**Hand-over after the visit to the club league**

The league runs training evenings and weekend races at some forty fields. It wants one ready-built 5-inch FPV racing quadcopter, flown through the 5.8 GHz analogue goggles that its members already own. Learners crash every week, so repairs matter as much as speed. They would take 3,000 a year.

What they need:
- Full-throttle thrust of 14 N at each rotor, with the propellers at 30,000 rpm on a 22.2 V (6S) pack.
- Six minutes of gentle flying on a 1,550 mAh pack of up to 265 g. In hard turns the pack is pressed down at 8 g.
- An action camera of up to 160 g carried as well.
- At most 480 g without pack and action camera.
- With propellers and antenna on, it must fit a 350 x 350 x 110 mm locker.
- No propeller in the middle 90 degrees of the pilot's picture. The view must tilt from level to 35 degrees up.
- A broken frame part at any corner is changed at the trackside with hex keys, leaving the electronics in place.
- Outdoor use, with dust and damp grass but no rain.

It must accept what members have: XT60 pack leads, two 20 mm pack straps, 19 mm wide pilot cameras with M2 side screws, SMA antennas, and the usual three-prong action camera hinge (3 mm middle prong, M5 bolt). Spare boards come on 30.5 or 20 mm square hole patterns, and spare motors with four M3 holes on a 16 mm circle.

We should aim for a works cost of 220 euro. Frame spares have to be cheap enough that nobody minds breaking one.

We are a general small-product maker: machining, sheet work, printing, board assembly and finishing in house, with moulders, casters, forgers, rubber and spring firms and the usual catalogue suppliers within reach.

The designer's answer:

## What the craft has to lift

Craft, pack and action camera come to about 855 g, or 8.4 N. Four rotors at 14 N give 56 N, 6.7 times the weight. The load cases are:
- 14 N upward at each motor
- 21 N on the pack's seat (0.265 kg x 9.81 x 8)
- crashes, which have no set figure, so what breaks must be cheap and quick to change

## Keeping propellers out of the picture

| Choice | Option | Result |
|---|---|---|
| Rotor pattern | Square X, same 223 mm diagonal | Blades enter 36° off axis: 72° clear |
| | Square X filling the 350 mm locker | 81° clear, rotors 156 mm from the centre |
| | **Wide X, 179 by 133 mm** | 106° clear with the camera level, 101° at 40° tilt |
| Frame | One-piece lower frame | One broken corner means stripping the craft |
| | **Four separate arms between two plates** | Six screws free an arm |
| Frame sheet | Aluminium | Twice the density: about 90 g more, 520 g in all |
| | Carbon laminate | About eight times as stiff, and the frame is sized for it; dearer, and not among our shop's grades |
| | **Phenolic laminate** | Nearest grade that our shop has; light and cheap, but weaker in a crash |
| Antenna | Upright | 116 mm high, over the limit |
| | **Leaning back 45°** | 93 mm high |

The wide X has a price. The propellers sweep 129.5 mm, so front and rear discs pass 3.5 mm apart.

## Arms that are meant to be changed

Each arm is 11 mm wide and 5.5 mm thick. Its root lies between the 3 mm bottom and middle plates, and the four pointed roots close on a central key. Two M3 bolts come up from below into nuts pressed in the middle plate. The stack bolts are countersunk into that plate and have their own nuts, so an arm slides out while the boards stay put.

The weakest section is at the outer bolt hole, 76 mm from the motor's axis:
- Section modulus: (11 - 3.2) x 5.5² / 6 = 39 mm³.
- Stress at full thrust: 14 x 76 / 39 = 27 MPa.
- Taking 120 MPa for the laminate, the arm breaks at about 60 N on its tip.

With a modulus of 7 GPa, 71.5 mm free of the plates and 50 g at its end, the arm rings at about 67 Hz. Carbon would do far better on both counts. The frame is sized for T700 carbon laminate, and craft for sale are cut from that. Phenolic stands in here as the nearest grade that our shop has, and with it the flight controller's filters must cope with the low note.

The 2 mm top plate carries the pack between posts 65 mm apart. At the strap slots 24 mm of width remains, and 21 N gives about 19 MPa. The plate sags about 0.8 mm there, and the stack bolts end 1.0 mm below it.

## Motor torque against propeller torque

An ideal 129.5 mm disc needs 292 W for 14 N of static thrust, which is 0.093 N m at 30,000 rpm. With a figure of merit of 0.6 it is 0.155 N m.

A 22 x 7 mm stator at 1,960 rpm/V gives 4.87 mN m per ampere: 0.11 N m lasting at 22 A and 0.19 N m peak at 40 A. Full thrust is therefore a burst rating. The lasting torque holds about 10 N a rotor, still over 4.5 times the weight in all.

The propeller sits straight on the motor shaft. Thrust pulls the rotor upward, and the shaft's end screw, washer, O-ring and stepped shim pass it to the lower 684 bearing, which bears against a shoulder in the motor base. The O-ring, squeezed from 1 to 0.75 mm, also takes up end play.

At 12,000 motors a year we turn the base, bell, flux ring and shaft ourselves and buy the wound stators, magnets and bearings.

## A nose that takes knocks

Two identical milled cheeks hold the 19 mm camera between soft inserts. One M2 screw a side is pivot and clamp. A second swings with the camera, and its head meets the cheek's window at 0° and 40°. A turned bar ties the cheeks together at the chin, and soft bumpers cover their toes.

## Soft parts under screws

TPU under a screw head creeps and the screw loosens. The motor guards and the action camera mount therefore have 2 mm aluminium sleeves that take the clamp force. The chin bar's screws still clamp through 1.4 mm of bumper, the camera's through its inserts, and the pack plug's screws and the antenna's nut through the tail holder, so these want checking before each day's flying and after a crash.

## Materials and processes

| Pieces | Material | Process | What it asks of the shape |
|---|---|---|---|
| Plates, arms, key | Phenolic laminate | Routed, drilled | Flat, rounded inside corners |
| Standoffs, chin bar | Aluminium 6061-T6 | Turned, tapped | Round, threads from the ends |
| Cage sides | Aluminium 7075-T6 | Milled, drilled on edge | One piece for both sides |
| Motor base, bell | Aluminium 7075-T6 | Turned, milled | Bearing seats in one chucking |
| Flux ring | Steel S355 | Turned | Plain tube |
| Motor shaft | Stainless 420 | Turned, hardened, ground | Stepped, with ground seats |
| Inserts, bumpers, guards, camera mount, tail holder | TPU | Injection moulded | Draft, leaning shut-offs |
| Panels, propellers, wire covers | PC | Injection moulded | Even walls, draft; propeller bores reamed |
| Pack pads | EPDM rubber | Die-cut | Flat outline |
| Two circuit boards | FR4 | Placed, reflowed | 30.5 mm hole pattern |

Printing would save the moulds, but at 3,000 to 12,000 of each moulding it costs more per piece. Moulding serves the cost aim.

## Wires, boards and air

The speed controller lies under the flight controller, both on rubber grommets, so that less vibration reaches the gyros. Three 1.8 mm motor wires run along each arm under a cover and through an arch in the side panel. Two 12 AWG leads run aft to the XT60 plug, which faces up behind the pack. A cable tie holds them and the capacitor down.

Only the video socket carries 9 V, and only it has five ways. The two four-way sockets share one pin-out, so swapped leads do no harm. The control receiver's 31 mm aerial leaves through the plastic side panel.

## Building and mending

1. Fit nuts, stack bolts and posts to the middle plate, then key, arms and bottom plate.
2. Build the motors, balance the rotors, and screw them down together with their guards.
3. Solder pack leads and capacitor to the speed controller, set it on its bolts, then solder on the motor wires. Add wire covers, tail, flight controller and video transmitter.
4. Fit the nose, side panels, top plate, camera mount and pads.
5. Screw on the antenna before any power. Test without propellers, then fit them.

To change an arm, peel off its wire cover, undo four motor screws and two arm bolts, and slide it out. The motor stays on its wires. A dead motor does need three joints resoldered.

A broken middle plate means taking the boards off. Before release all the electronics on it must get a plate of their own, at some cost in weight, height and money, unless the league, when asked, agrees that this one part may wait for the workshop. The model doesn't have that separate plate yet: its middle plate still carries the boards.

## Check against the brief

| Target | Verdict |
|---|---|
| 3,000 a year | Processes chosen for it |
| 350 x 350 x 110 mm | Met: 309 x 300 x 93 mm with antenna |
| 480 g | Planned at 410 g, piece estimate about 430 g; to be weighed |
| 14 N, 30,000 rpm, 22.2 V | To be tested; bursts only |
| Six minutes | Taking 12 A in gentle flight, 1.55 Ah x 0.8 / 12 A = 6.2 min; to be tested |
| Pack at 8 g | Strength met: about 19 MPa in the top plate, or 57 MPa with a threefold notch at the slots, against the 120 MPa taken; its 0.8 mm sag, against 1.0 mm of room, to be tested; if it touches, a carbon plate sags about 0.1 mm |
| 160 g action camera | Hinge fits; soft prongs to be tested |
| Clear 90° view | Met: 101° at the worst tilt |
| Tilt to 35° | Met: 0 to 40° |
| 5.8 GHz analogue goggles | Met by the 5.8 GHz analogue transmitter; its power, up to 1.6 W, must be set to what the law allows at the fields |
| Members' packs, straps, cameras, antennas, boards, motors | Met: XT60 plug, 22 mm slots and a 21 mm waist for the 20 mm straps, 19 mm between the camera inserts, SMA jack, 30.5 and 20 mm board patterns, four M3 holes on a 16 mm circle; the bottom plate, arms and key come off to fit the screws of 20 mm boards |
| Trackside frame repair | Met by layout for arms and bottom plate, time to be tested; missed for the middle plate, which carries the boards: a question for the league |
| Dust, damp grass | To be tested; motors are open, and the boards need a protective coating that isn't in the model yet |
| 220 euro | Not costed; moulding and shared cage sides serve it, but carbon sheet for craft on sale costs more than phenolic; craft and frame spares must both be priced in carbon before release |

Weak spots still open:
- A phenolic arm breaks at about 60 N on its tip. Carbon must replace it for sale; the model still has phenolic.
- All motors at their lasting rating draw 88 A through a 60 A plug, though that empties a pack in about a minute. The flight controller must be set to hold the lasting draw to 60 A.
- The speed controller needs the flight's air. It cannot hold full power on the bench, and its cooling must be proved on a first sample, with a heat sink added if it runs too hot.
- The blades are 1.2 mm thick near the tip so that they mould well, which costs some torque. If the thrust test falls short, their section must be redrawn.

design.py (build123d, millimetres) builds the pieces and their assembly, and ends with product, the parts list, where each made piece names the folder of its shop programs. Its other words: bodies: what moves as one, the first standing still; joins: how the copies of a body hold; joints: a tree, each at 0 in the pose drawn; holds_by: the pair that keeps a setting, or hand, or load; stops: copies that meet at the end of a range; cables: drawn only; order: each copy with the way it comes from, and how far; show: about six seconds of the product at work; in_place: wound, tied or threaded where it sits; carries: the load of its use; yearly: how many are made in a year; spec: the ratings, loads, sizes and flows of such a product; drives: what moves each axis; tools: tool points with their payload; balances: it walks, flies, swims or balances; tolerances: datums, sizes and fits that matter, by piece. Part 1 of 2:

FILE: design.py
"""5-inch FPV quadcopter, analogue wide-X version. The nose points to -Y; the craft's own left is +X."""
import math

from build123d import *


ON = (Align.CENTER, Align.CENTER, Align.MIN)
UNDER = (Align.CENTER, Align.CENTER, Align.MAX)
SIDES = (1, -1)
M2_HOLE, M2_5_HOLE, M3_HOLE = 2.2, 2.7, 3.2
DRAFT, SHUT_OFF = 1, 4  # an edge at which cavity and core shut on each other leans further than a wall
SHUT_SLOPE = math.tan(math.radians(SHUT_OFF))

# Rotor pattern
MOTOR_X, MOTOR_Y = 89.5, 66.5
ARM_ANGLE = 32
CORNERS = ((-1, -1), (1, -1), (1, 1), (-1, 1))
ROTORS = ("front right", "front left", "rear left", "rear right")
BLADE_ANGLES = (80, 111, 18, 35)
ARM_COS, ARM_SIN = math.cos(math.radians(ARM_ANGLE)), math.sin(math.radians(ARM_ANGLE))
ARM_L = MOTOR_X / ARM_COS
ROOT_Y = MOTOR_Y - ARM_L * ARM_SIN

LAMINATE = "phenolic laminate"
PLATE_T, TOP_T, ARM_T, ARM_W = 3, 2, 5.5, 11
ARM_Z = 5
BAY_H = 23
BOTTOM_Z, MIDDLE_Z = ARM_Z - PLATE_T, ARM_Z + ARM_T
DECK_Z = MIDDLE_Z + PLATE_T
TOP_Z = DECK_Z + BAY_H
ROOF_Z = TOP_Z + TOP_T
ARM_BOLTS = (10, 29.5)  # from the root's point
LOBE_L, LOBE_W = 34, 13
ROOT_PLAY = 0.1
KEY_W, KEY_HOLE = 22, 8
PRESS_NUT_HOLE, PRESS_NUT_KNURL, PRESS_NUT_D, PRESS_NUT_H = 4.2, 4.28, 5.6, 1.5  # M3 broaching nut for laminates; the knurl at its mean diameter
MOTOR_CIRCLE = 16  # the standard 16 x 16 motor mount: four M3, opposite holes 16 apart
STACK_PITCH, MINI_PITCH = 30.5, 20  # standard stack and mini-stack patterns
SHAFT_HOLE = 8
SINK_D, MINI_SINK_D = 6.8, 4.4  # take an ISO 10642 M3 head and an ISO 7046 M2 head
NOSE_Y, TAIL_Y, DECK_TAIL_Y = -76.8, 64, 77
STRAP_X, STRAP_Y, STRAP_SLOT = 13, 3, (22, 2)  # for the front 20 mm strap; pack and straps are the pilot's
WAIST_X, WAIST_Y = 15, (29, 50)  # the rear strap goes round the top plate's waist
LIMITER_D, LIMITER_L, LIMITER_HOLE, HEAD_POCKET = 4.5, 2, 4.4, 6.2  # metal sleeves take the screws' clamp through the soft mouldings

# Standoffs
STANDOFF_D, STANDOFF_THREAD = 5, 8
FRONT_POST, MID_POST, REAR_POST = (15.25, -41), (13, 24), (13, 59)
LONG_STANDOFF = TOP_Z - ARM_Z

# Nose; places on the cage are (y, z) from the camera's pivot
PIVOT_Y, PIVOT_Z = -64.5, 21.5
CAMERA_TILT, TILT_RANGE = 20, (0, 40)
CAMERA_W, CAMERA_L, LENS_D, LENS_FRONT = 19, 14, 20.5, 17.5  # 19 mm micro camera standard
CAGE_X, CAGE_T, CAGE_EDGE = 14, 5, 0.6
CAGE_TOP, CAGE_FOOT, CAGE_TOE = TOP_Z - PIVOT_Z, ARM_Z - PIVOT_Z, BOTTOM_Z - PIVOT_Z
CAGE_TOP_SCREW, CAGE_FOOT_SCREWS, CAGE_THREAD = -4.5, (-7.5, 11.5), 7
INSERT_KEY, INSERT_SHIFT, INSERT_FLANGE, INSERT_PLUG, TILT_SCREW = (12, 7), 2, 15.5, 2.5, 4.6
INSERT_T = CAGE_X - CAGE_T / 2 - CAMERA_W / 2
CAMERA_HOLES = ((0, 0), (TILT_SCREW * math.cos(math.radians(CAMERA_TILT)), TILT_SCREW * math.sin(math.radians(CAMERA_TILT))))
CHIN, CHIN_D, CHIN_THREAD = (-16.3, -16), 4, 5
CHIN_L = 2 * CAGE_X - CAGE_T
BUMPER_WALL, BUMPER_LIP, BUMPER_SEAT, BUMPER_BEVEL = 2.8, 7, 1.4, 2.2
BUMPER_HEEL, BUMPER_LIP_TOP = 5.3, 1.6  # behind and above the chin bar's axis, at the cage's outer face

# Action camera mount: the standard three-prong fitting; the hinge's other half and its M5 thumb screw come with the camera
MOUNT_T, PRONG_Y, PRONG_H, PRONG_D, PRONG_HOLE = 3, -49, 13, 15, 5.3
PRONG_T, PRONG_GAP, OUTER_PRONG_T = 3, 3.2, 4.6
PRONG_NUT_AF, PRONG_NUT_H, PRONG_POCKET_AF = 8, 2.5, 7.6  # thin M5 nut, pressed into the soft left prong
PRONG_NUT_X = PRONG_T / 2 + PRONG_GAP + OUTER_PRONG_T - PRONG_NUT_H

# Side panels
PANEL_X, PANEL_WALL, PANEL_CREASE_Z, PANEL_SHOULDER_X, PANEL_RIM_X = 23.4, 1.3, 29, 18.6, 17.2
PANEL_FRONT, PANEL_TAPER_Y, PANEL_REAR, PANEL_TAPER = -46.5, 12, 51, 4
PANEL_LEG_Z, PANEL_LEG_Y, ARCH_Y, ARCH_Z = 8, -34.5, (8, 31.5), 23.6
EYE_T, EYE_D, EYE_HOLE = 1.8, 8, 5.2
TAB_L, TAB_H, TAB_SLOT, TAB_RAIL_X = 10, 2.7, (11.4, 1.4), 25.6  # the panel's foot stands in a slot of the middle plate
STRAP_GAP = 2.2  # between the panel and the top plate's waist
AERIAL_TIP, AERIAL_BEND_X, AERIAL_D, AERIAL_HOLE = (-30, 31, 32.4), -15, 1.2, 1.3
AERIAL_L, AERIAL_BEND_R, AERIAL_WAY = 31, 2, (-0.14, 0.6, -0.79)  # a quarter wave at 2.4 GHz; its root runs down inside the plastic panel

# Tail
TAIL_WALL_Y, TAIL_WALL, TAIL_TOP_Z = TAIL_Y + 0.4, 2, 43.5
SLEEVE_D, SLEEVE_BORE = 8.6, 5.1
HOOD_W, HOOD_END_Y, HOOD_Z, HOOD_T, BOOM_WALL = 31.8, 77.4, 39.5, 3, 1.8  # the hood over the pack plug, and the boom behind it
TRAY_W, TRAY_END_Y, TRAY_Z, TRAY_RIM_Z = 19.6, 95, 28.5, 34
ANTENNA_LEAN, EAR_Y, EAR_Z, EAR_T, EAR_R, JACK_POCKET_AF = 45, 103, 27.5, 4, 6.5, 8.1
SMA_THREAD, SMA_HOLE, SMA_AF, SMA_L, SMA_NUT = 6.35, 6.5, 8, 13, 2  # SMA, 1/4-36
ANTENNA_SEAT, ANTENNA_NUT, ANTENNA_STEM, ANTENNA_HEAD = 4.5, 5.5, 62, 17.4
XT60_W, XT60_H, XT60_KEY, XT60_PINS = 15.6, 8.1, 2.6, 7.2  # XT60 panel plug
XT60_MOUTH, XT60_BACK, XT60_CUP, XT60_FLANGE, XT60_SCREWS = 6, 6.5, 4, (27, 3), 20.5  # its heights count from the flange's face
PLUG_Y, PLUG_Z = 71, HOOD_Z - HOOD_T
PACK_LEAD_D, LEAD_NOTCH_W, LEAD_NOTCH_H = 4.2, 19, 19.5  # 12 AWG; the notch widens toward its foot
GPS_W, GPS_H, GPS_Y = 15, 5, 85.4

# Motor
BASE_T, BASE_HUB_D, BASE_FOOT_D, BASE_SPAN = 3, 15, 5.4, 23.4
STATOR_D, STATOR_H, STATOR_Z, STATOR_BORE, TEETH = 22, 7, 5, 11, 12
YOKE_D, TOOTH_W, SHOE_T, SLOT_MOUTH, END_TURN = 13.4, 1.8, 0.7, 1.3, 1.2
STATOR_TOP = STATOR_Z + STATOR_H
STATOR_SEAT_D, BOND = 12.2, 0.02
BEARING_BORE, BEARING_D, BEARING_W, INNER_RING_D, BASE_BORE = 4, 9, 4, 5.6, 7.8  # 684
BALL_CIRCLE, BALL_D, BEARING_SEAT = 6.5, 1.3, BEARING_D - 0.01
BEARING_Z = (1.5, STATOR_TOP - BEARING_W)
POLES, AIR_GAP, MAGNET_ARC = 14, 0.2, 21
FINGER_L, MAGNET_PLAY = 1.5, 0.05  # the bell's fingers stand between the magnets
FINGER_Z = STATOR_TOP - FINGER_L
BELL_D, RING_BORE, RING_Z, RING_TOP = 27.9, 25.8, 4.5, 14.1
BELL_RIM_Z, BELL_SEAT_Z, BELL_ROOF_D, BELL_SEAT_D, SPIGOT_BORE = 14.9, 17, 20.5, 11.6, 23.6
SPOKE_VEES, SPOKE_W, SPOKE_SPREAD, WINDOW_R, WINDOW_CORNER = 5, 0.9, 18, (6.1, 11.8), 0.85
SHAFT_PRESS, RING_PRESS, JOURNAL_PLAY = 0.03, 0.04, 0.01
SHIM_T, O_RING_GAP = 0.5, 0.75  # the shim keeps the O-ring off the bearing's shield
SHIM_BORE, SHIM_FLANGE_D, SHIM_FLANGE_T = BEARING_BORE + 0.05, 6.5, 0.3
SHAFT_D, SHAFT_END_Z, SHAFT_TIP_Z, SHAFT_THREAD_Z = 5, BEARING_Z[0] - SHIM_T - O_RING_GAP, 31.5, 21.5
COLLAR_D, COLLAR_Z, SHOULDER_D, SHAFT_TAP = 6.2, (12.3, 13.8), 5.2, 5.5
SHAFT_HOLLOW_D, SHAFT_HOLLOW_L = 3, 15
SHAFT_WASHER_T = 0.5

# Propeller, 5.1 x 3.7 inch. Blade rows: radius, chord, pitch angle, leading edge ahead and up, thickness
HUB_D, HUB_H, HUB_BORE, BLADES, CAMBER = 12.4, 6.8, 5.03, 3, 0.04
BLADE_WALL, EDGE_BEVEL, TRAILING_EDGE = 1.05, 0.8, 0.3  # the blade keeps polycarbonate's least wall up to a short bevel at its trailing edge
BLADE_ROWS = (
    (4, 7, 34, 2.9, 5.4, 3),
    (9, 9.8, 33, 3.8, 5.6, 2.5),
    (15, 13.2, 29, 4.8, 5.7, 1.9),
    (22, 14.2, 25.5, 5.4, 5.6, 1.5),
    (32, 12.6, 22, 5.4, 5.2, 1.4),
    (43, 10, 19, 4.5, 4.5, 1.3),
    (53, 7.5, 16, 3.1, 3.8, 1.25),
    (60, 5.4, 14, 1.6, 3.2, 1.2),
    (64.7, 3, 13, 0, 2.6, 1.2),
)
BLADE_NOSE = ((0.1, 0.44), (0.4, 0.8), (1, 0.97))  # the way from the leading edge and the height there, both in thicknesses
BLADE_REAR = ((0.25, 1), (0.6, 0.75), (1, 0))  # share of the way from nose to bevel, share of the thickness over the least wall

# Motor guard and wire cover; x runs outward along the arm from the motor's axis
PAD_TIP, PAD_CORNER, PAD_EAR = (16.3, 4), (1.5, 13.2), 11.6
GUARD_WALL, GUARD_H, GUARD_FLOOR, GUARD_PLAY = 1.6, 6.3, LIMITER_L, 0.1
GUARD_BOSS_D, GUARD_BOSS_H = 8.8, 2.2
COVER_X, COVER_H, COVER_WALL, COVER_TOP_W, CHANNEL_W = (-20, LOBE_L + 0.3 - ARM_L), 3.1, 1.1, 8.4, 6
COLLAR_L, COVER_COLLAR_H, COVER_MOUTH = 9, 3.9, 9

# Stack and rear bay
BOARD_T, BOARD_HOLE = 1.6, 4
ESC_W, ESC_TAB_W, ESC_TAB_L, FC_W = 41, 19, 3.5, 37
NUT_H, GROMMET_D, GROMMET_THIN, GROMMET_THICK = 2.4, 6, 2, 3
ESC_Z = DECK_Z + NUT_H + GROMMET_THIN
FC_Z = ESC_Z + BOARD_T + 2 * GROMMET_THICK
MOTOR_PAD_X, MOTOR_PAD_Y = 19, (2, 6, 10)
PACK_PAD_X, PACK_PAD_Y = 5.5, 21
HARNESS_X = -4
FC_SOCKETS = {"camera": 6.5, "receiver": -8.3, "satellite": -0.5, "video": 7.8}  # JST SH: three, four, four and five ways
SOCKET_H, SOCKET_PITCH = 1.5, 1
FRONT_EDGE, REAR_EDGE = -1, 1
USB_AXIS_H, USB_WINDOW = 1.7, (13, 7.4)  # clears a USB-C plug's overmould, 12.35 x 6.5
VTX_Y, VTX_W, VTX_POST, VTX_BOARD_T, VTX_SINK_H = 41.5, 27, 13, 1.2, 5
CAPACITOR_D, CAPACITOR_L, CAPACITOR_Y, CAPACITOR_PINS = 10, 20, 28, 5
TIE_Y, TIE_W, TIE_T, TIE_SLOT = VTX_Y, 2.5, 0.9, (5, 2.5)
TIE_SPREAD = 42  # of each leg from the upright, as it passes the capacitor and a pack lead
RECEIVER, RECEIVER_AT = (10, 15, 3), (-12.8, VTX_Y)
PAD_T, SMALL_PAD, SMALL_PAD_AT = 2, (3.4, 9), (10.4, -19.5)


def outline(corners):
    """A polygon whose corners (x, y) or (x, y, radius) are rounded one by one."""
    with BuildSketch(mode=Mode.PRIVATE) as shape:
        points = [c[:2] for c in corners]
        turn = sum(a[0] * b[1] - a[1] * b[0] for a, b in zip(points, points[1:] + points[:1]))
        Polygon(*(points if turn > 0 else points[::-1]), align=None)
        for x, y, radius in (c for c in corners if len(c) > 2):
            fillet(shape.vertices().sort_by_distance((x, y, 0))[0], radius)
    return shape.sketch_local


def about_y(half):
    """The corners of the +X half, and their mirror images."""
    return [*half, *((-c[0], *c[1:]) for c in half[::-1] if c[0])]


def about_x(half):
    """The corners of the +Y half, and their mirror images."""
    return [*half, *((c[0], -c[1], *c[2:]) for c in half[::-1] if c[1])]


def pair(x, y):
    return [(side * x, y) for side in SIDES]


def square(pitch, y=0):
    return [(a * pitch / 2, y + b * pitch / 2) for a, b in CORNERS]


def on_arm(along, across=0, corner=(1, 1)):
    """A place in plan, measured from an arm's root point; across counts away from the waist."""
    return corner[0] * (along * ARM_COS - across * ARM_SIN), corner[1] * (ROOT_Y + along * ARM_SIN + across * ARM_COS)


def lobe(end, waist_x, body_x):
    """The corners of a plate's lobe along an arm, from the waist to the body's edge; end is 1 at the rear."""
    half = LOBE_W / 2
    steps = (((waist_x - half * ARM_SIN) / ARM_COS, -half, 4), (LOBE_L, -half, 3), (LOBE_L, half, 2.4), ((body_x + half * ARM_SIN) / ARM_COS, half, 1.3))
    return [(*on_arm(along, across, (1, end)), radius) for along, across, radius in steps]


ARM_BOLT_PLACES = [on_arm(along, 0, corner) for corner in CORNERS for along in ARM_BOLTS]
MOTOR_HOLES = square(MOTOR_CIRCLE / math.sqrt(2))
CAGE_FOOT_PLACES = [place for y in CAGE_FOOT_SCREWS for place in pair(CAGE_X, PIVOT_Y + y)]
MOUNT_PLACES = pair(CAGE_X, PIVOT_Y + CAGE_TOP_SCREW) + pair(*FRONT_POST)
DECK_POSTS = pair(*MID_POST) + pair(*REAR_POST)
TIE_FOOT = CAPACITOR_D / 2 * math.tan(math.radians(45 - TIE_SPREAD / 2))
TIE_X = TIE_FOOT + TIE_SLOT[1] / 2
NOSE_LOBES = [(8.5, PIVOT_Y, 2), (10.2, -73.4, 2), (18.2, -73.4, 3), (18.2, -63, 3), (17, -57, 4), (17.4, -50, 4), (19.6, -46, 3), (19.6, -37, 3)]


# ---------------------------------------------------------------- carbon frame

def make_arm():
    root = -ARM_L + ROOT_PLAY
    shoulder = root + ARM_W / 2 * math.tan(math.radians(ARM_ANGLE))
    half = [(*PAD_TIP, 1.5), (*PAD_CORNER, 1), (-2.2, 9.6, 1.3), (-5, PAD_EAR, 2.5), (-PAD_EAR, PAD_EAR, 4), (-PAD_EAR, 6.2, 1.3), (-20, ARM_W / 2, 12), (shoulder, ARM_W / 2, 1), (root, 0, 1)]
    with BuildPart() as arm:
        extrude(outline(about_x(half)), ARM_T)
        with Locations((0, 0, ARM_T)):
            Hole(SHAFT_HOLE / 2)
        with Locations(*MOTOR_HOLES, *[(along - ARM_L, 0) for along in ARM_BOLTS]):
            Hole(M3_HOLE / 2)
    return arm.part


def make_arm_key():
    """Fills the room between the four roots and backs up their bolts in a crash."""
    tip = ARM_W / 2 * math.tan(math.radians(ARM_ANGLE))
    x, y = on_arm(tip, -ARM_W / 2 - ROOT_PLAY)
    flank = y + (KEY_W / 2 - x) * ARM_SIN / ARM_COS
    quarter = [(x, y - 0.2, 1.3), (KEY_W / 2, flank - 0.2, 1)]
    half = [(0, ROOT_Y - 0.1, 1), *quarter, (KEY_W / 2 - 3, 0, 6), *((c[0], -c[1], c[2]) for c in quarter[::-1]), (0, 0.1 - ROOT_Y, 1)]
    with BuildPart() as key:
        extrude(outline(about_y(half)), ARM_T)
        Hole(KEY_HOLE / 2)
    return key.part


def make_bottom_plate():
    half = [(16.3, NOSE_Y, 1), (16.3, -74.6, 1.5), (18.2, -71, 2), (19.3, -45, 10), *lobe(-1, 20, 19.3)[::-1], *lobe(1, 20, 9)[:3], (*on_arm(13, LOBE_W / 2), 5)]
    with BuildPart() as plate:
        extrude(outline(about_y(half)), PLATE_T)
        with BuildSketch():  # vents
            with Locations((0, -52), (0, -36)):
                RectangleRounded(16, 11, 2.5)
            Circle(KEY_HOLE / 2)
        extrude(amount=PLATE_T, mode=Mode.SUBTRACT)
        with Locations(*ARM_BOLT_PLACES, *CAGE_FOOT_PLACES, *pair(*FRONT_POST)):
            Hole(M3_HOLE / 2)
    return plate.part


def make_middle_plate():
    front = [(*on_arm(13, LOBE_W / 2, (1, -1)), 5), *lobe(-1, PANEL_X, 9)[2::-1]]
    rail = about_x([(TAB_RAIL_X, TAB_SLOT[0] / 2 + 1.5, 2), (PANEL_X, TAB_SLOT[0] / 2 + 4.5, 2)])
    half = [*front, *sorted(rail, key=lambda corner: corner[1]), *lobe(1, PANEL_X, 21.2), (19.6, PANEL_REAR, 10), (HOOD_W / 2 + 0.6, DECK_TAIL_Y, 3)]
    with BuildPart() as plate:
        extrude(outline(about_y(half)), PLATE_T)
        with BuildSketch():  # slots for the cable tie and the panels, and vents under the speed controller and the transmitter
            with Locations(*pair(TIE_X, TIE_Y)):
                SlotOverall(*TIE_SLOT, rotation=90)
            with Locations(*pair(PANEL_X - PANEL_WALL / 2, 0)):
                SlotOverall(*TAB_SLOT, rotation=90)
            with Locations((0, 61)):
                RectangleRounded(14, 22, 3)
            Circle(KEY_HOLE / 2)
        extrude(amount=PLATE_T, mode=Mode.SUBTRACT)
        with Locations(*ARM_BOLT_PLACES):
            Hole(PRESS_NUT_HOLE / 2)
        with Locations(*square(MINI_PITCH, VTX_Y)):
            Hole(M2_HOLE / 2)
        with Locations(*pair(*REAR_POST)):
            Hole(M3_HOLE / 2)
        with Locations(Plane.XY.reverse()):
            with Locations(*square(STACK_PITCH), *pair(MID_POST[0], -MID_POST[1])):
                CounterSinkHole(M3_HOLE / 2, SINK_D / 2, counter_sink_angle=90)
            with Locations(*square(MINI_PITCH)):  # a mini stack's screw heads lie flush over the arms and the key
                CounterSinkHole(M2_HOLE / 2, MINI_SINK_D / 2, counter_sink_angle=90)
    return plate.part


def make_top_plate():
    half = [*NOSE_LOBES, (17.3, -32, 4), (17.3, 8, 10), (17.9, 15, 6), (17, 26, 4), (WAIST_X, WAIST_Y[0], 1.3), (WAIST_X, WAIST_Y[1], 1.3), (19.5, 52, 1.5), (19.5, 57, 3), (15, TAIL_Y, 3)]
    with BuildPart() as plate:
        extrude(outline(about_y(half)), TOP_T)
        with BuildSketch():
            with Locations((0, 17)):
                RectangleRounded(6.6, 35, 2.5)
            with Locations((0, 48)):
                SlotOverall(14, 3.6, rotation=90)
            with Locations((0, -19)):
                RectangleRounded(9, 24, 3)
            with Locations(*pair(STRAP_X, STRAP_Y)):
                SlotOverall(*STRAP_SLOT, rotation=90)
        extrude(amount=TOP_T, mode=Mode.SUBTRACT)
        with Locations(*MOUNT_PLACES, *DECK_POSTS):
            Hole(M3_HOLE / 2)
    return plate.part


def pillar(diameter, length, thread, depth):
    """A round bar along Z with a blind thread in each end."""
    with BuildPart() as bar:
        Cylinder(diameter / 2, length, align=ON)
        chamfer(bar.edges().filter_by(GeomType.CIRCLE), 0.2)
        with Locations(Plane.XY.offset(length), Plane.XY.reverse()):
            Hole(thread / 2, depth)
    return bar.part


def make_long_standoff():
    return pillar(STANDOFF_D, LONG_STANDOFF, 3, STANDOFF_THREAD)


def make_short_standoff():
    return pillar(STANDOFF_D, BAY_H, 3, STANDOFF_THREAD)


def make_chin_bar():
    return pillar(CHIN_D, CHIN_L, 2, CHIN_THREAD)


PAD_CORNERS = [(6, -3, 1), (11.8, -3, 1), (11.8, MID_POST[1] - 5, 1), (9.6, MID_POST[1] - 2, 1), (9.6, MID_POST[1] + 2, 1), (11.8, MID_POST[1] + 5, 1),
               (11.2, 49, 2), (8.6, 55.5, 2), (3.2, 55.5, 1), (3.2, 42, 1), (6, 39, 1)]
SMALL_PAD_CORNERS = [(a * SMALL_PAD[0] / 2, b * SMALL_PAD[1] / 2, 1.2) for a, b in CORNERS]


def make_pack_pad():
    with BuildPart() as pad:
        extrude(outline(PAD_CORNERS), PAD_T / 2, both=True)
    return pad.part


def make_small_pad():
    with BuildPart() as pad:
        extrude(outline(SMALL_PAD_CORNERS), PAD_T)
    return pad.part


# ---------------------------------------------------------------- nose

def cage_profile():
    corners = [(-9, CAGE_TOP, 2), (-17, 9, 8), (-21, -7, 3), (-19.6, -16.4, 2), (-16, CAGE_TOE, 1), (-13.7, CAGE_TOE, 0.8), (-13.7, CAGE_FOOT, 1.3), (16, CAGE_FOOT, 1), (16, -8, 3), (12.4, -1, 6), (12.4, 8, 4), (4, CAGE_TOP, 3)]
    with BuildSketch(mode=Mode.PRIVATE) as profile:
        add(outline(corners))
        add(insert_key(), mode=Mode.SUBTRACT)
        add(outline([(-9, 8, 1.3), (-14, 5.5, 1.3), (-17.4, -7.6, 1.3), (-11.5, -10.5, 1.3), (-9, -4, 1.3)]), mode=Mode.SUBTRACT)
        add(outline([(-3.5, -8, 1.3), (-3.5, -13.5, 1.3), (7.5, -13.5, 1.3), (7.5, -8, 1.3)]), mode=Mode.SUBTRACT)
    return profile.sketch_local


def insert_key(play=0):
    """The cage's window; the head of the camera's second screw meets its flanks at both ends of the tilt."""
    with BuildSketch(mode=Mode.PRIVATE) as key:
        with Locations((INSERT_SHIFT, 0)):
            RectangleRounded(INSERT_KEY[0] - play, INSERT_KEY[1] - play, 1.5)
    return key.sketch_local


def make_cage_side():
    """Lies flat: X is the craft's Y, Y is up. Both sides of the cage are this piece."""
    with BuildPart() as side:
        extrude(cage_profile(), CAGE_T / 2, both=True)
        chamfer([e for f in side.faces().filter_by(Plane.XY) for e in f.outer_wire().edges()], CAGE_EDGE)
        with Locations(CHIN):
            Hole(M2_HOLE / 2)
        with Locations(Plane((CAGE_TOP_SCREW, CAGE_TOP, 0), z_dir=(0, 1, 0)), *[Plane((y, CAGE_FOOT, 0), z_dir=(0, -1, 0)) for y in CAGE_FOOT_SCREWS]):
            Cylinder(1.5, CAGE_THREAD, align=UNDER, mode=Mode.SUBTRACT)
    return side.part


def make_camera_insert():
    """A soft flange between camera and cage, a plug that keys it in the cage's window, and a curved slot for the second screw."""
    sweep = TILT_RANGE[1] - TILT_RANGE[0]
    with BuildPart() as insert:
        with Locations((INSERT_SHIFT, 0)):
            Cylinder(INSERT_FLANGE / 2, INSERT_T, align=UNDER)
        extrude(insert_key(0.05), INSERT_PLUG, taper=DRAFT)
        Hole(M2_HOLE / 2)
        with BuildSketch():
            with BuildLine(mode=Mode.PRIVATE):
                way = CenterArc((0, 0), TILT_SCREW, 1 - sweep / 2, sweep - 2)
            SlotArc(way, M2_HOLE)
        extrude(amount=INSERT_PLUG, both=True, mode=Mode.SUBTRACT)
    return insert.part


def bumper_room():
    """What the cage's toe and the bottom plate take up inside the left bumper, and the room over its lip."""
    floor, lip = CAGE_TOE - CHIN[1], BUMPER_LIP_TOP
    with BuildPart(mode=Mode.PRIVATE) as room:
        with BuildSketch(Plane.YZ):
            add(outline([(-3.7, lip), (-3.4, -0.5), (0.2, floor), (9, floor), (9, lip + 1), (-3.7, lip + 1)]))
        extrude(amount=-BUMPER_LIP - 1, taper=-DRAFT)
        with BuildSketch(Plane.YZ):
            add(outline([(-8, lip), (9, lip), (9, 6), (-8, 6)]))
        extrude(amount=-BUMPER_LIP - 1, taper=-SHUT_OFF)
    return room.part


def behind_bumper():
    """All that lies behind the left bumper's leaning heel."""
    reach = 2 * BUMPER_LIP
    with BuildPart(mode=Mode.PRIVATE) as room:
        with BuildSketch():
            add(outline([*((x, BUMPER_HEEL - x * SHUT_SLOPE) for x in (-reach, reach)), (reach, reach), (-reach, reach)]))
        extrude(amount=reach, both=True)
    return room.part


def make_left_bumper():
    """Built about the chin bar's axis, from the cage's outer face."""
    floor = -PIVOT_Z - CHIN[1]
    with BuildPart() as bumper:
        with BuildSketch(Plane.YZ.offset(-BUMPER_LIP)):
            add(outline([(-5.6, 2.2), (-5.2, -1.4), (-0.4, floor), (6.3, floor), (6.3, -0.8), (2.6, 3.3), (-3.2, 3.3)]))
        extrude(amount=BUMPER_LIP + BUMPER_WALL, taper=DRAFT)
        add(behind_bumper(), mode=Mode.SUBTRACT)
        chamfer(bumper.faces().sort_by(Axis.X)[-1].edges(), 0.5)
        with BuildSketch(Plane.XZ):  # the skid's bevel
            add(outline([(BUMPER_WALL - BUMPER_BEVEL, floor), (BUMPER_WALL, floor), (BUMPER_WALL, floor + BUMPER_BEVEL)]))
        extrude(amount=BUMPER_LIP, both=True, mode=Mode.SUBTRACT)
        add(bumper_room(), mode=Mode.SUBTRACT)
        with Locations(Plane.YZ.offset(BUMPER_WALL)):
            CounterBoreHole(M2_HOLE / 2, 2.05, BUMPER_WALL - BUMPER_SEAT)
    return bumper.part


def make_right_bumper():
    with BuildPart() as bumper:
        add(mirror(make_left_bumper(), Plane.YZ, mode=Mode.PRIVATE))
    return bumper.part


def mount_hollows():
    """Core the roots of the outer prongs from below."""
    with BuildPart(mode=Mode.PRIVATE) as hollows:
        with BuildSketch():
            with Locations(*pair(PRONG_T / 2 + PRONG_GAP + OUTER_PRONG_T / 2 + 0.9, -0.8)):
                Rectangle(2.4, 9)
        extrude(amount=MOUNT_T + 2.6, taper=3)
    return hollows.part


def nut_pocket():
    """The hexagon that keeps the thumb screw's nut, open toward +X."""
    with BuildPart(mode=Mode.PRIVATE) as pocket:
        with BuildSketch(Plane.YZ.offset(PRONG_NUT_X)):
            with Locations((0, PRONG_H)):
                RegularPolygon(PRONG_POCKET_AF / 2, 6, major_radius=False)
        extrude(amount=PRONG_D)
    return pocket.part


def make_camera_mount():
    """Stands on the top plate, about the prongs' centre line."""
    inner = PRONG_T / 2 + PRONG_GAP
    prongs = [(-inner - OUTER_PRONG_T, -inner), (-PRONG_T / 2, PRONG_T / 2), (inner, inner + OUTER_PRONG_T)]
    lean = (PRONG_H + PRONG_D / 2 - MOUNT_T) * math.tan(math.radians(DRAFT / 2))
    top, radius = PRONG_H + PRONG_D / 2, PRONG_D / 2
    with BuildPart() as mount:
        with BuildSketch():
            with Locations((0, -PRONG_Y)):
                add(outline(about_y([*NOSE_LOBES[:-1], (19.6, -36.5, 3.5)])))
        extrude(amount=MOUNT_T)
        chamfer(mount.faces().sort_by(Axis.Z)[-1].edges(), 0.4)
        with BuildPart() as fork:
            with BuildSketch(Plane.XZ):
                for a, b in prongs:
                    add(outline([(a, MOUNT_T), (b, MOUNT_T), (b - lean, top), (a + lean, top)]))
            extrude(amount=radius + 1, both=True)
            with BuildSketch(Plane.YZ):
                with BuildLine():
                    crown = CenterArc((0, PRONG_H), radius, 3, 174)
                    Polyline(crown @ 1, (-radius - 0.5, MOUNT_T), (radius + 0.5, MOUNT_T), crown @ 0)
                make_face()
            extrude(amount=PRONG_D, both=True, mode=Mode.INTERSECT)
        for side in SIDES:  # buttresses
            with BuildSketch(Plane.XY.offset(MOUNT_T)):
                with Locations((side * (prongs[2][1] + 0.4), -1.5)):
                    Rectangle(3.8, 10)
            extrude(amount=4.6, taper=8)
        add(mount_hollows(), mode=Mode.SUBTRACT)
        with Locations(Plane.YZ):
            with Locations((0, PRONG_H)):
                Hole(PRONG_HOLE / 2)
        add(nut_pocket(), mode=Mode.SUBTRACT)
        with Locations(*[(x, y - PRONG_Y, MOUNT_T) for x, y in MOUNT_PLACES]):
            CounterBoreHole(LIMITER_HOLE / 2, HEAD_POCKET / 2, MOUNT_T - LIMITER_L)
    return mount.part


def make_camera():
    """Looks along -Y from its pivot."""
    back, neck, rim = CAMERA_L / 2, LENS_FRONT - 6.5, LENS_D / 2
    with BuildPart() as camera:
        Box(CAMERA_W, CAMERA_L, CAMERA_W)
        fillet(camera.edges().filter_by(Axis.Y), 2)
        with BuildSketch():
            add(outline([(0, -back), (7, -back), (7, -neck), (rim - 1, -neck), (rim, -neck - 1), (rim, 0.8 - LENS_FRONT), (rim - 0.8, -LENS_FRONT), (6.8, -LENS_FRONT), (5.2, 1.6 - LENS_FRONT), (0, 1.6 - LENS_FRONT)]))
        revolve(axis=Axis.Y)
        with Locations(*[Plane((side * CAMERA_W / 2, y, z), z_dir=(side, 0, 0)) for side in SIDES for y, z in CAMERA_HOLES]):
            Cylinder(1, 4.5, align=UNDER, mode=Mode.SUBTRACT)
    return camera.part


def make_camera_lens():
    seat = 1.6 - LENS_FRONT
    with BuildPart() as lens:
        with BuildSketch():
            with BuildLine():
                Polyline((0, seat - 1.1), (0, seat), (5, seat), (2.1, seat - 0.5), (2.1, seat - 0.7))
                RadiusArc((2.1, seat - 0.7), (0, seat - 1.1), 6)
            make_face()
        revolve(axis=Axis.Y)
    return lens.part


# ---------------------------------------------------------------- side panels and tail

def panel_body(wall=0):
    """The left panel as a solid; with wall, the room inside it."""
    slope = math.tan(math.radians(DRAFT))
    lean = math.atan2(PANEL_X - PANEL_SHOULDER_X, TOP_Z - PANEL_CREASE_Z)
    x, crease = PANEL_X - wall, PANEL_CREASE_Z - wall * math.tan(lean / 2)
    shoulder = PANEL_SHOULDER_X - wall * math.tan((math.pi / 2 - lean) / 2)
    inboard, ledge, low = 8 - wall, TOP_Z - wall - (PANEL_SHOULDER_X - PANEL_RIM_X) * slope, ARM_Z - wall
    section = [(inboard, low), (x, low), (x, crease), (shoulder, ledge), (inboard, ledge + (shoulder - inboard) * slope)]
    front, rear = PANEL_FRONT + wall, PANEL_REAR + 2 * wall
    with BuildPart(mode=Mode.PRIVATE) as solid:
        for y, inward in ((PANEL_FRONT - 1, 0), (PANEL_TAPER_Y, 0), (PANEL_REAR, PANEL_TAPER)):
            with BuildSketch(Plane.XZ.offset(-y)):
                add(outline([(a - inward, b) for a, b in section]))
        loft(ruled=True)
        plan = [(0, front - 0.4), (PANEL_X - 2.6 - wall / 2, front), (PANEL_X + 1 - wall, front + 5), (PANEL_X + 1, rear - 1), (0, rear - 0.2)]
        extrude(outline(plan), ROOF_Z, mode=Mode.INTERSECT)
    return solid.part


def panel_inboard():
    """All that lies inboard of the left panel's rim."""
    rim = [(PANEL_RIM_X, PANEL_FRONT - 40), (PANEL_RIM_X, PANEL_TAPER_Y), (PANEL_RIM_X - PANEL_TAPER, PANEL_REAR), (PANEL_RIM_X - PANEL_TAPER, PANEL_REAR + 40)]
    with BuildPart(mode=Mode.PRIVATE) as room:
        with BuildSketch(Plane.XY.offset(-40)):
            add(outline([*rim, (-40, PANEL_REAR + 40), (-40, PANEL_FRONT - 40)]))
        extrude(amount=120)
    return room.part


def make_left_panel():
    near, far = ARCH_Y
    usb_z = FC_Z + BOARD_T + USB_AXIS_H
    with BuildPart() as panel:
        add(panel_body())
        add(panel_body(PANEL_WALL), mode=Mode.SUBTRACT)
        add(panel_inboard(), mode=Mode.SUBTRACT)
        with BuildSketch(Plane.YZ.offset(10)):
            edge = [(PANEL_FRONT - 2, PANEL_LEG_Z), (PANEL_LEG_Y - 1, PANEL_LEG_Z), (PANEL_LEG_Y, DECK_Z)]
            arch = [(TAB_L / 2 - 0.5, DECK_Z - TAB_H), (TAB_L / 2, DECK_Z), (near, DECK_Z), (near + 1.5, ARCH_Z), (far - 4, ARCH_Z), (far, DECK_Z)]
            edge += [*((-y, z) for y, z in arch[::-1]), *arch]  # the foot's tab, between the arches for the motor wires
            add(outline([*edge, (PANEL_REAR + 2, DECK_Z), (PANEL_REAR + 2, 0), (PANEL_FRONT - 2, 0)]))
            add(outline([(WAIST_Y[0], ROOF_Z), (WAIST_Y[0] + 0.5, TOP_Z - STRAP_GAP), (PANEL_REAR + 2, TOP_Z - STRAP_GAP), (PANEL_REAR + 2, ROOF_Z)]))
        extrude(amount=20, taper=-DRAFT / 2, mode=Mode.SUBTRACT)
        with BuildSketch(Plane.XZ):  # the tab's lead-in
            add(outline([(PANEL_X - 0.6, DECK_Z - TAB_H), (PANEL_X + 0.3, DECK_Z - TAB_H), (PANEL_X + 0.3, DECK_Z - TAB_H + 1.2)]))
        extrude(amount=near, both=True, mode=Mode.SUBTRACT)
        with BuildSketch(Plane.YZ.offset(PANEL_RIM_X - 1)):
            with Locations((0, usb_z)):
                RectangleRounded(*USB_WINDOW, 1.2)
            add(outline([(8.5, 30, 0.5), (12, 30, 0.5), (24, 34.2, 0.5), (20.5, 34.2, 0.5)]))  # slanted vent in the shoulder
            with Locations((-38.5, 23.5), (-33.5, 23.5), (36, 22), (42, 22)):
                SlotOverall(8, 2, rotation=65)  # gills
            with Locations(AERIAL_TIP[1:]):
                Circle(AERIAL_HOLE / 2)
        extrude(amount=10, mode=Mode.SUBTRACT)
        for x, y in (FRONT_POST, MID_POST):
            root = PANEL_RIM_X + 1.2 - max(y - PANEL_TAPER_Y, 0) * PANEL_TAPER / (PANEL_REAR - PANEL_TAPER_Y)
            with BuildPart():
                with BuildSketch(Plane.XY.offset(TOP_Z - EYE_T)):
                    add(outline([(x - EYE_D / 2, y - EYE_D / 2, 3.6), (root, y - EYE_D / 2 - 0.3), (root, y + EYE_D / 2 + 0.3), (x - EYE_D / 2, y + EYE_D / 2, 3.6)]))
                extrude(amount=EYE_T)
                with BuildSketch(Plane.XZ.offset(-y)):
                    add(outline([(x - EYE_D / 2, TOP_Z - EYE_T + 0.2), (root, TOP_Z - EYE_T), (root, TOP_Z - 0.05), (x - EYE_D / 2, TOP_Z - 0.2)]))
                extrude(amount=EYE_D, both=True, mode=Mode.INTERSECT)
            with Locations((x, y, TOP_Z - 5)):
                Cylinder(EYE_HOLE / 2, 6, align=ON, mode=Mode.SUBTRACT)
    return panel.part


def make_right_panel():
    with BuildPart() as panel:
        add(mirror(make_left_panel(), Plane.YZ, mode=Mode.PRIVATE))
    return panel.part


LEAN_SIN, LEAN_COS = math.sin(math.radians(ANTENNA_LEAN)), math.cos(math.radians(ANTENNA_LEAN))
EAR = Plane((0, EAR_Y, EAR_Z), x_dir=(1, 0, 0), z_dir=(0, LEAN_SIN, LEAN_COS))


def on_ear(down, out=0):
    """A place (y, z) down the slope of the antenna's ear, and out from its face."""
    return EAR_Y + down * LEAN_COS + out * LEAN_SIN, EAR_Z - down * LEAN_SIN + out * LEAN_COS


TAIL_BACK_Y, TRAY_UNDER_Z, TRAY_FRONT_Y = TAIL_WALL_Y + TAIL_WALL, TRAY_Z - BOOM_WALL, GPS_Y - GPS_W / 2 - 0.2
BOOM_PLAN = [(HOOD_W / 2, TAIL_WALL_Y + 0.5), (HOOD_W / 2, HOOD_END_Y), (TRAY_W / 2, HOOD_END_Y + 7), (TRAY_W / 2, TRAY_END_Y), (EAR_R + 0.2, EAR_Y + EAR_R)]
BOOM_KEEL = [(DECK_TAIL_Y, DECK_Z), on_ear(EAR_R, -EAR_T - SMA_NUT), on_ear(EAR_R)]


def xt60_outline(grow=0):
    """The plug's keyed section: the chamfered end, toward -X, is minus."""
    x, y, key = XT60_W / 2 + grow, XT60_H / 2 + grow, XT60_KEY + 0.6 * grow
    return outline(about_x([(x, y, 0.5), (key - x, y, 0.5), (-x, y - key, 0.5)]))


def tail_room():
    """The hollow under hood, tray and ear, with the four flats that keep the antenna's jack from turning."""
    (hood, _), _, (tray, bend), _, (ear, end) = BOOM_PLAN
    plan = [(hood, TAIL_BACK_Y - 0.2), (hood, HOOD_END_Y - 0.8), (tray, bend - 0.8), (tray, TRAY_END_Y - 0.2), (ear, end)]
    step, under = HOOD_END_Y - BOOM_WALL, -EAR_T - SMA_NUT
    roof = [(TAIL_WALL_Y, PLUG_Z), (step, PLUG_Z), (step + 0.2, TRAY_UNDER_Z), (on_ear(-EAR_R, under)[0] - 0.2, TRAY_UNDER_Z), on_ear(-EAR_R + 1.6, under), on_ear(EAR_R, under)]
    flat = JACK_POCKET_AF / 2
    with BuildPart(mode=Mode.PRIVATE) as room:
        with BuildSketch(Plane.XY.offset(DECK_Z)):
            add(outline(about_y([(x - BOOM_WALL, y) for x, y in plan])))
        extrude(amount=BAY_H + 1, taper=DRAFT / 2)
        with BuildSketch(Plane.YZ):
            add(outline([*roof, (roof[-1][0], DECK_Z), (TAIL_WALL_Y, DECK_Z)]))
        extrude(amount=HOOD_W, both=True, mode=Mode.INTERSECT)
        with BuildSketch(EAR.offset(under - 1)):
            add(outline(about_y([(0, -flat / math.cos(math.pi / 6)), (flat, -flat * math.tan(math.pi / 6)), (flat + 0.2, EAR_R + 1)])))
        extrude(amount=SMA_NUT + 1)
    return room.part


def tail_openings():
    """The bulkhead's gate for the leads, the satellite lead's notch in the tray, and the bores of the sleeves."""
    with BuildPart(mode=Mode.PRIVATE) as openings:
        with BuildSketch(Plane.XY.offset(DECK_Z + LEAD_NOTCH_H)):
            half, back = LEAD_NOTCH_W / 2, TAIL_BACK_Y + 0.6
            add(outline(about_y([(half - 0.5, TAIL_Y), (half, TAIL_Y + 0.5), (half, back)])))
        extrude(amount=-LEAD_NOTCH_H, taper=-SHUT_OFF)
        with BuildSketch(Plane.XY.offset(TRAY_Z + 2.5)):
            add(outline(about_y([(GPS_W / 2 - 0.4, y) for y in (HOOD_END_Y - BOOM_WALL - 0.5, TRAY_FRONT_Y + 0.2)])))
        extrude(amount=TRAY_UNDER_Z - TRAY_Z - 3.5, taper=-SHUT_OFF)
        with Locations(*[(x, y, DECK_Z) for x, y in pair(*REAR_POST)]):
            Cone(SLEEVE_BORE / 2 + BAY_H * math.tan(math.radians(DRAFT / 2)), SLEEVE_BORE / 2, BAY_H, align=ON)
    return openings.part


def make_tail_holder():
    """Sleeves on the rear standoffs, a bulkhead, and a boom with deep side walls: a hood for the pack plug, a tray for the satellite module and the antenna's ear."""
    slope = math.tan(math.radians(DRAFT / 2))
    rise, back = TAIL_TOP_Z - DECK_Z, TAIL_BACK_Y
    x, y = REAR_POST
    with BuildPart() as holder:
        with BuildSketch(Plane.YZ):  # bulkhead
            add(outline([(TAIL_WALL_Y - rise * slope, DECK_Z), (back, DECK_Z), (back - rise * slope, TAIL_TOP_Z), (TAIL_WALL_Y, TAIL_TOP_Z)]))
        extrude(amount=20, both=True)
        with BuildSketch(Plane.XZ):
            add(outline(about_y([(x + 4.6, DECK_Z), (x + 4.3, ROOF_Z), (13.5, TAIL_TOP_Z - 2), (8.7, TAIL_TOP_Z)])))
        extrude(amount=-TRAY_END_Y, mode=Mode.INTERSECT)
        with Locations(*[(a, b, DECK_Z) for a, b in pair(x, y)]):  # sleeves
            Cone(SLEEVE_D / 2, SLEEVE_D / 2 - BAY_H * slope, BAY_H, align=ON)
        with BuildSketch(Plane.XY.offset(DECK_Z)):
            with Locations(*pair(x + 1, TAIL_Y - 0.6)):
                Rectangle(3, 4)
        extrude(amount=BAY_H, taper=DRAFT / 2)
        with BuildPart():  # boom
            with BuildSketch(Plane.YZ):
                top = [on_ear(-EAR_R - 2), (TRAY_END_Y, TRAY_RIM_Z), (HOOD_END_Y + 1, TRAY_RIM_Z), (HOOD_END_Y - 0.3, HOOD_Z), (TAIL_WALL_Y, HOOD_Z)]
                add(outline([(TAIL_WALL_Y, DECK_Z), *BOOM_KEEL, *top]))
            extrude(amount=HOOD_W, both=True)
            with BuildSketch(Plane.XY.offset(DECK_Z)):
                add(outline(about_y(BOOM_PLAN)))
            extrude(amount=rise, taper=DRAFT / 2, mode=Mode.INTERSECT)
            with BuildSketch(Plane.XZ):  # the hood's shoulders
                add(outline(about_y([(HOOD_W / 2, DECK_Z), (HOOD_W / 2, PLUG_Z - 0.5), (XT60_FLANGE[0] / 2 - 0.5, HOOD_Z)])))
            extrude(amount=-2 * EAR_Y, mode=Mode.INTERSECT)
        add(tail_room(), mode=Mode.SUBTRACT)
        with BuildSketch(Plane.XY.offset(TRAY_Z)):
            with Locations((0, TRAY_FRONT_Y)):
                Rectangle(2 * (GPS_Y - TRAY_FRONT_Y), TRAY_END_Y - TRAY_FRONT_Y, align=(Align.CENTER, Align.MIN))
        extrude(amount=rise, taper=-DRAFT, mode=Mode.SUBTRACT)
        add(tail_openings(), mode=Mode.SUBTRACT)
        with BuildSketch(Plane.XY.offset(PLUG_Z)):
            with Locations((0, PLUG_Y)):
                add(xt60_outline(0.1))
            with Locations(*pair(XT60_SCREWS / 2, PLUG_Y)):
                Circle(M2_5_HOLE / 2)
        extrude(amount=HOOD_T, mode=Mode.SUBTRACT)
        with Locations(EAR.offset(-EAR_T / 2)):
            Cylinder(SMA_HOLE / 2, EAR_T + 0.4, mode=Mode.SUBTRACT)
    return holder.part


# ---------------------------------------------------------------- motor

def base_star():
    with BuildSketch(mode=Mode.PRIVATE) as star:
        Circle(BASE_HUB_D / 2)
        for angle in (45, -45):
            SlotOverall(BASE_SPAN, BASE_FOOT_D, rotation=angle)
        fillet([v for v in star.vertices() if abs(math.hypot(v.X, v.Y) - BASE_HUB_D / 2) < 0.01], 2.5)
    return star.sketch_local


def make_motor_base():
    with BuildPart() as base:
        extrude(base_star(), BASE_T)
        Cylinder(STATOR_SEAT_D / 2, STATOR_Z, align=ON)
        Cylinder(STATOR_BORE / 2 - BOND, STATOR_TOP, align=ON)
        Hole(BASE_BORE / 2)
        with Locations((0, 0, BEARING_Z[1])):
            Cylinder(BEARING_SEAT / 2, BEARING_W, align=ON, mode=Mode.SUBTRACT)
        Cylinder(BEARING_SEAT / 2, BEARING_Z[0] + BEARING_W, align=ON, mode=Mode.SUBTRACT)
        mouths = [e for e in base.edges().filter_by(GeomType.CIRCLE) if abs(e.radius - BEARING_SEAT / 2) < 0.01 and not 0.1 < e.arc_center.Z < STATOR_TOP - 0.1]
        chamfer(mouths + [base.edges().filter_by(GeomType.CIRCLE).group_by(Axis.Z)[-1].sort_by(SortBy.RADIUS)[-1]], 0.3)
        with Locations(*MOTOR_HOLES):
            Hole(1.5)
    return base.part


def make_stator_core():
    with BuildPart() as core:
        with BuildSketch(Plane.XY.offset(STATOR_Z)):
            Circle(STATOR_D / 2)
            Circle(STATOR_D / 2 - SHOE_T, mode=Mode.SUBTRACT)
            with PolarLocations(STATOR_D / 2, TEETH, 180 / TEETH):
                Rectangle(3, SLOT_MOUTH, mode=Mode.SUBTRACT)
            with PolarLocations(0, TEETH):
                Rectangle(STATOR_D / 2 - SHOE_T / 2, TOOTH_W, align=(Align.MIN, Align.CENTER))
            Circle(YOKE_D / 2)
            Circle(STATOR_BORE / 2, mode=Mode.SUBTRACT)
        extrude(amount=STATOR_H)
    return core.part


def make_stator_winding():
    middle = STATOR_Z + STATOR_H / 2
    with BuildPart(mode=Mode.PRIVATE) as coil:
        for radius, width in ((YOKE_D / 2 + 0.1, 3.4), (STATOR_D / 2 - SHOE_T - 0.35, 4.8)):
            with BuildSketch(Plane.YZ.offset(radius)):
                with Locations((0, middle)):
                    RectangleRounded(width, STATOR_H + 2 * END_TURN, 1.4)
        loft()
        with Locations((0, 0, middle)):
            Box(STATOR_D, TOOTH_W, STATOR_H, mode=Mode.SUBTRACT)
    with BuildPart() as winding:
        with BuildSketch(Plane.XY.offset(STATOR_Z - END_TURN - 0.2)):  # the links between the coils
            Circle(8.4)
            Circle(7.2, mode=Mode.SUBTRACT)
        extrude(amount=0.7)
        with PolarLocations(0, TEETH):
            add(coil.part)
    return winding.part


def ring(outside, bore, height, z=0):
    with BuildPart() as part:
        with Locations((0, 0, z)):
            Cylinder(outside / 2, height, align=ON)
            Cylinder(bore / 2, height, align=ON, mode=Mode.SUBTRACT)
    return part.part


def make_bearing_outer():
    """With its row of balls as one ring."""
    with BuildPart() as outer:
        add(ring(BEARING_D, INNER_RING_D + 0.1, BEARING_W))
        with Locations((0, 0, BEARING_W / 2)):
            Torus(BALL_CIRCLE / 2, BALL_D / 2)
    return outer.part

def make_bearing_inner():
    with BuildPart() as inner:
        add(ring(INNER_RING_D, BEARING_BORE, BEARING_W))
        with Locations((0, 0, BEARING_W / 2)):
            Torus(BALL_CIRCLE / 2, BALL_D / 2 + 0.01, mode=Mode.SUBTRACT)
    return inner.part


def bell_windows():
    with BuildSketch(mode=Mode.PRIVATE) as windows:
        Circle(WINDOW_R[1])
        with PolarLocations(WINDOW_R[0] - 3.6, SPOKE_VEES, 180 / SPOKE_VEES):
            Circle(3.6, mode=Mode.SUBTRACT)
        for k in range(SPOKE_VEES):
            for side in SIDES:
                root = Vector(4.4, 0).rotate(Axis.Z, k * 360 / SPOKE_VEES)
                tip = Vector(BELL_D / 2 - 1, 0).rotate(Axis.Z, k * 360 / SPOKE_VEES + side * SPOKE_SPREAD)
                with Locations((root + tip) / 2):
                    Rectangle((tip - root).length, SPOKE_W, rotation=math.degrees(math.atan2((tip - root).Y, (tip - root).X)), mode=Mode.SUBTRACT)
        fillet([v for v in windows.vertices() if abs(v.Y) > 0.01 or math.hypot(v.X, v.Y) < WINDOW_R[1] - 1], WINDOW_CORNER)
    return windows.sketch_local


SPIGOT_R = (RING_BORE + RING_PRESS) / 2
# The bell's section (radius, z): its top from the bore outward, and its underside from the spigot inward
BELL_TOP = [(SHAFT_D / 2, BELL_SEAT_Z), (BELL_SEAT_D / 2, BELL_SEAT_Z), (BELL_D / 2 - 1.2, BELL_RIM_Z), (BELL_D / 2 - 0.5, BELL_RIM_Z), (BELL_D / 2, BELL_RIM_Z - 0.5)]
BELL_SPIGOT = [(BELL_D / 2, RING_TOP), (SPIGOT_R, RING_TOP), (SPIGOT_R, FINGER_Z + 0.3), (SPIGOT_R - 0.3, FINGER_Z)]
BELL_UNDERSIDE = [(SPIGOT_BORE / 2, FINGER_Z), (SPIGOT_BORE / 2, COLLAR_Z[1] - 0.6), (BELL_ROOF_D / 2, COLLAR_Z[1]), (SHAFT_D / 2 + 0.3, COLLAR_Z[1]), (SHAFT_D / 2, COLLAR_Z[1] + 0.3)]


def magnet_seat():
    """The gap between two of the bell's fingers, about the X axis."""
    half = math.radians(MAGNET_ARC / 2)
    return outline(about_x([(r * math.cos(half), r * math.sin(half) + MAGNET_PLAY) for r in (STATOR_D / 2 - 1.5, BELL_D / 2 + 1.5)]))


def make_bell():
    with BuildPart() as bell:
        with BuildSketch(Plane.XZ):
            add(outline(BELL_TOP + BELL_SPIGOT + BELL_UNDERSIDE))
        revolve(axis=Axis.Z)
        extrude(bell_windows(), BELL_SEAT_Z + 1, mode=Mode.SUBTRACT)
        with BuildSketch(Plane.XY.offset(FINGER_Z)):
            with PolarLocations(0, POLES):
                add(magnet_seat())
        extrude(amount=FINGER_L, mode=Mode.SUBTRACT)
    return bell.part


def make_flux_ring():
    with BuildPart() as tube:
        add(ring(BELL_D, RING_BORE, RING_TOP - RING_Z, RING_Z))
        chamfer(tube.edges().filter_by(GeomType.CIRCLE).group_by(Axis.Z)[0].sort_by(SortBy.RADIUS)[-1], 0.3)
    return tube.part


def make_magnet():
    inside, outside = STATOR_D / 2 + AIR_GAP, RING_BORE / 2 - BOND
    with BuildPart() as magnet:
        with BuildSketch(Plane.XZ):
            with Locations((inside, STATOR_Z)):
                Rectangle(outside - inside, STATOR_H, align=Align.MIN)
        revolve(axis=Axis.Z, revolution_arc=MAGNET_ARC)
    return magnet.part


JOURNAL_R, SEAT_R = (BEARING_BORE - JOURNAL_PLAY) / 2, (SHAFT_D + SHAFT_PRESS) / 2
SHAFT_JOURNAL = [(JOURNAL_R - 0.3, SHAFT_END_Z), (JOURNAL_R, SHAFT_END_Z + 0.3), (JOURNAL_R, STATOR_TOP), (SHOULDER_D / 2, STATOR_TOP), (SHOULDER_D / 2, COLLAR_Z[0]), (COLLAR_D / 2, COLLAR_Z[0])]
SHAFT_NOSE = [(COLLAR_D / 2, COLLAR_Z[1]), (SEAT_R, COLLAR_Z[1]), (SEAT_R, BELL_SEAT_Z - 0.4), (SHAFT_D / 2, BELL_SEAT_Z - 0.2), (SHAFT_D / 2, SHAFT_TIP_Z - 0.6), (SHAFT_D / 2 - 0.6, SHAFT_TIP_Z)]


def make_motor_shaft():
    with BuildPart() as shaft:
        with BuildSketch(Plane.XZ):
            floor, radius = SHAFT_TIP_Z - SHAFT_HOLLOW_L, SHAFT_HOLLOW_D / 2
            add(outline([(0, SHAFT_END_Z), *SHAFT_JOURNAL, *SHAFT_NOSE, (radius, SHAFT_TIP_Z), (radius, floor + radius * math.tan(math.radians(20))), (0, floor)]))
        revolve(axis=Axis.Z)
        with Locations((0, 0, SHAFT_END_Z)):
            Cylinder(1.25, SHAFT_TAP, align=ON, mode=Mode.SUBTRACT)
    return shaft.part


def make_shaft_shim():
    """Its nose bears on the inner ring alone; its flange backs the whole of the squeezed O-ring, which carries the thrust."""
    with BuildPart() as shim:
        Cylinder(SHOULDER_D / 2, SHIM_T, align=ON)
        Cylinder(SHIM_FLANGE_D / 2, SHIM_FLANGE_T, align=ON)
        Hole(SHIM_BORE / 2)
    return shim.part


def make_shaft_o_ring():
    with BuildPart() as seal:
        Torus(BEARING_BORE / 2 + 0.5, 0.5)
    return seal.part


# ---------------------------------------------------------------- propeller, guard, cover

def camber_line(row, hand, fractions):
    """Points of a blade's mean line; hand is 1 for anticlockwise, and 0 is the leading edge."""
    radius, chord, angle, ahead, up, _ = row
    wide, high = chord * math.cos(math.radians(angle)), chord * math.sin(math.radians(angle))
    return [Vector(radius, hand * (ahead - f * wide), up - f * high + 4 * CAMBER * chord * f * (1 - f)) for f in fractions]


def blade_section(row, hand):
    """An aerofoil with a round nose, and a bevel down to its thin trailing edge."""
    _, chord, angle, _, _, thick = row
    wall = BLADE_WALL / math.cos(math.radians(angle) + 4 * CAMBER)
    stations = [(way * thick, full * thick) for way, full in BLADE_NOSE]
    stations += [(thick + way * (chord - EDGE_BEVEL - thick), wall + full * (thick - wall)) for way, full in BLADE_REAR]
    shares, heights = zip(*((way / chord, height) for way, height in stations))
    nose, *mean, tail = camber_line(row, hand, (0, *shares, 1))
    back, face = ([point + Vector(0, 0, way * height / 2) for point, height in zip(mean, heights)] for way in SIDES)
    steps, land = [math.sqrt(share) for share in shares], Vector(0, 0, TRAILING_EDGE / 2)
    with BuildLine(mode=Mode.PRIVATE) as section:
        add(Edge.make_spline([*back[::-1], nose, *face], parameters=[*(-s for s in steps[::-1]), 0, *steps]))
        Polyline(face[-1], tail - land, tail + land, back[-1])
    return Face(Wire(section.edges()))


def propeller(hand):
    sections = [blade_section(row, hand) for row in BLADE_ROWS]
    with BuildPart(mode=Mode.PRIVATE) as blade:
        loft(sections)
    with BuildPart() as prop:
        Cone(HUB_D / 2, HUB_D / 2 - HUB_H * math.tan(math.radians(DRAFT)), HUB_H, align=ON)
        with PolarLocations(0, BLADES):
            add(blade.part)
        Hole(HUB_BORE / 2)
    return prop.part


def make_clockwise_propeller():
    return propeller(-1)


def make_anticlockwise_propeller():
    return propeller(1)


def guard_plan(grow, end_x):
    """The tip of the arm's motor pad, grown by so much and cut off at end_x."""
    (x0, y0), (x1, y1) = PAD_TIP, PAD_CORNER
    rate = (y1 - y0) / (x0 - x1)
    flank = lambda x: y0 + (x0 - x) * rate + grow * math.hypot(1, rate)
    return about_x([(x0 + grow, flank(x0 + grow)), (end_x, flank(end_x))])


def guard_room():
    with BuildPart(mode=Mode.PRIVATE) as room:
        extrude(outline(guard_plan(GUARD_PLAY, -4)), GUARD_H + 1, taper=-DRAFT)
    return room.part


def make_motor_guard():
    """Lies under the arm's tip, with a fence round it and a foot below."""
    grow, end, belt = GUARD_PLAY + GUARD_WALL, PAD_CORNER[0] + 0.5, -GUARD_FLOOR
    with BuildPart() as guard:
        with BuildSketch(Plane.XY.offset(belt)):
            add(outline(guard_plan(grow + 0.15, end)))
        extrude(amount=GUARD_H + GUARD_FLOOR, taper=DRAFT)
        chamfer(guard.faces().sort_by(Axis.Z)[-1].edges(), 0.5)
        add(guard_room(), mode=Mode.SUBTRACT)
        with BuildSketch(Plane.XY.offset(belt)):
            add(outline(guard_plan(grow + 0.15, end)))
        with BuildSketch(Plane.XY.offset(-ARM_Z)):
            add(outline(guard_plan(-2.2, end + 2.2)))
        loft(ruled=True)
        with BuildSketch(Plane.XY.offset(belt)):
            ear = PAD_EAR + 0.3
            add(outline(about_x([(end + 1, 11.5), (-2.2, 10.2, 2), (-5, ear, 2.5), (-ear, ear, 4.3), (-ear, 3.6, 2.5), (-8, 0.8, 1)])))
        extrude(amount=GUARD_FLOOR)
        with Locations(*[(x, y, belt) for x, y in MOTOR_HOLES]):  # bosses keep the screws' heads off the ground
            Cone(GUARD_BOSS_D / 2 - 0.4, GUARD_BOSS_D / 2, GUARD_BOSS_H, align=UNDER)
            Cone(HEAD_POCKET / 2 + 0.1, HEAD_POCKET / 2, ARM_Z, align=UNDER, mode=Mode.SUBTRACT)
            Hole(LIMITER_HOLE / 2)
        Hole(SHAFT_HOLE / 2 - 1)
    return guard.part


def cover_channel():
    with BuildPart(mode=Mode.PRIVATE) as channel:
        with BuildSketch(Plane.YZ.offset(COVER_X[0])):
            add(outline(about_y([(CHANNEL_W / 2 + 0.3, 0), (CHANNEL_W / 2, COVER_H - COVER_WALL, 0.5)])))
        extrude(amount=COVER_X[1] - COVER_X[0])
    return channel.part
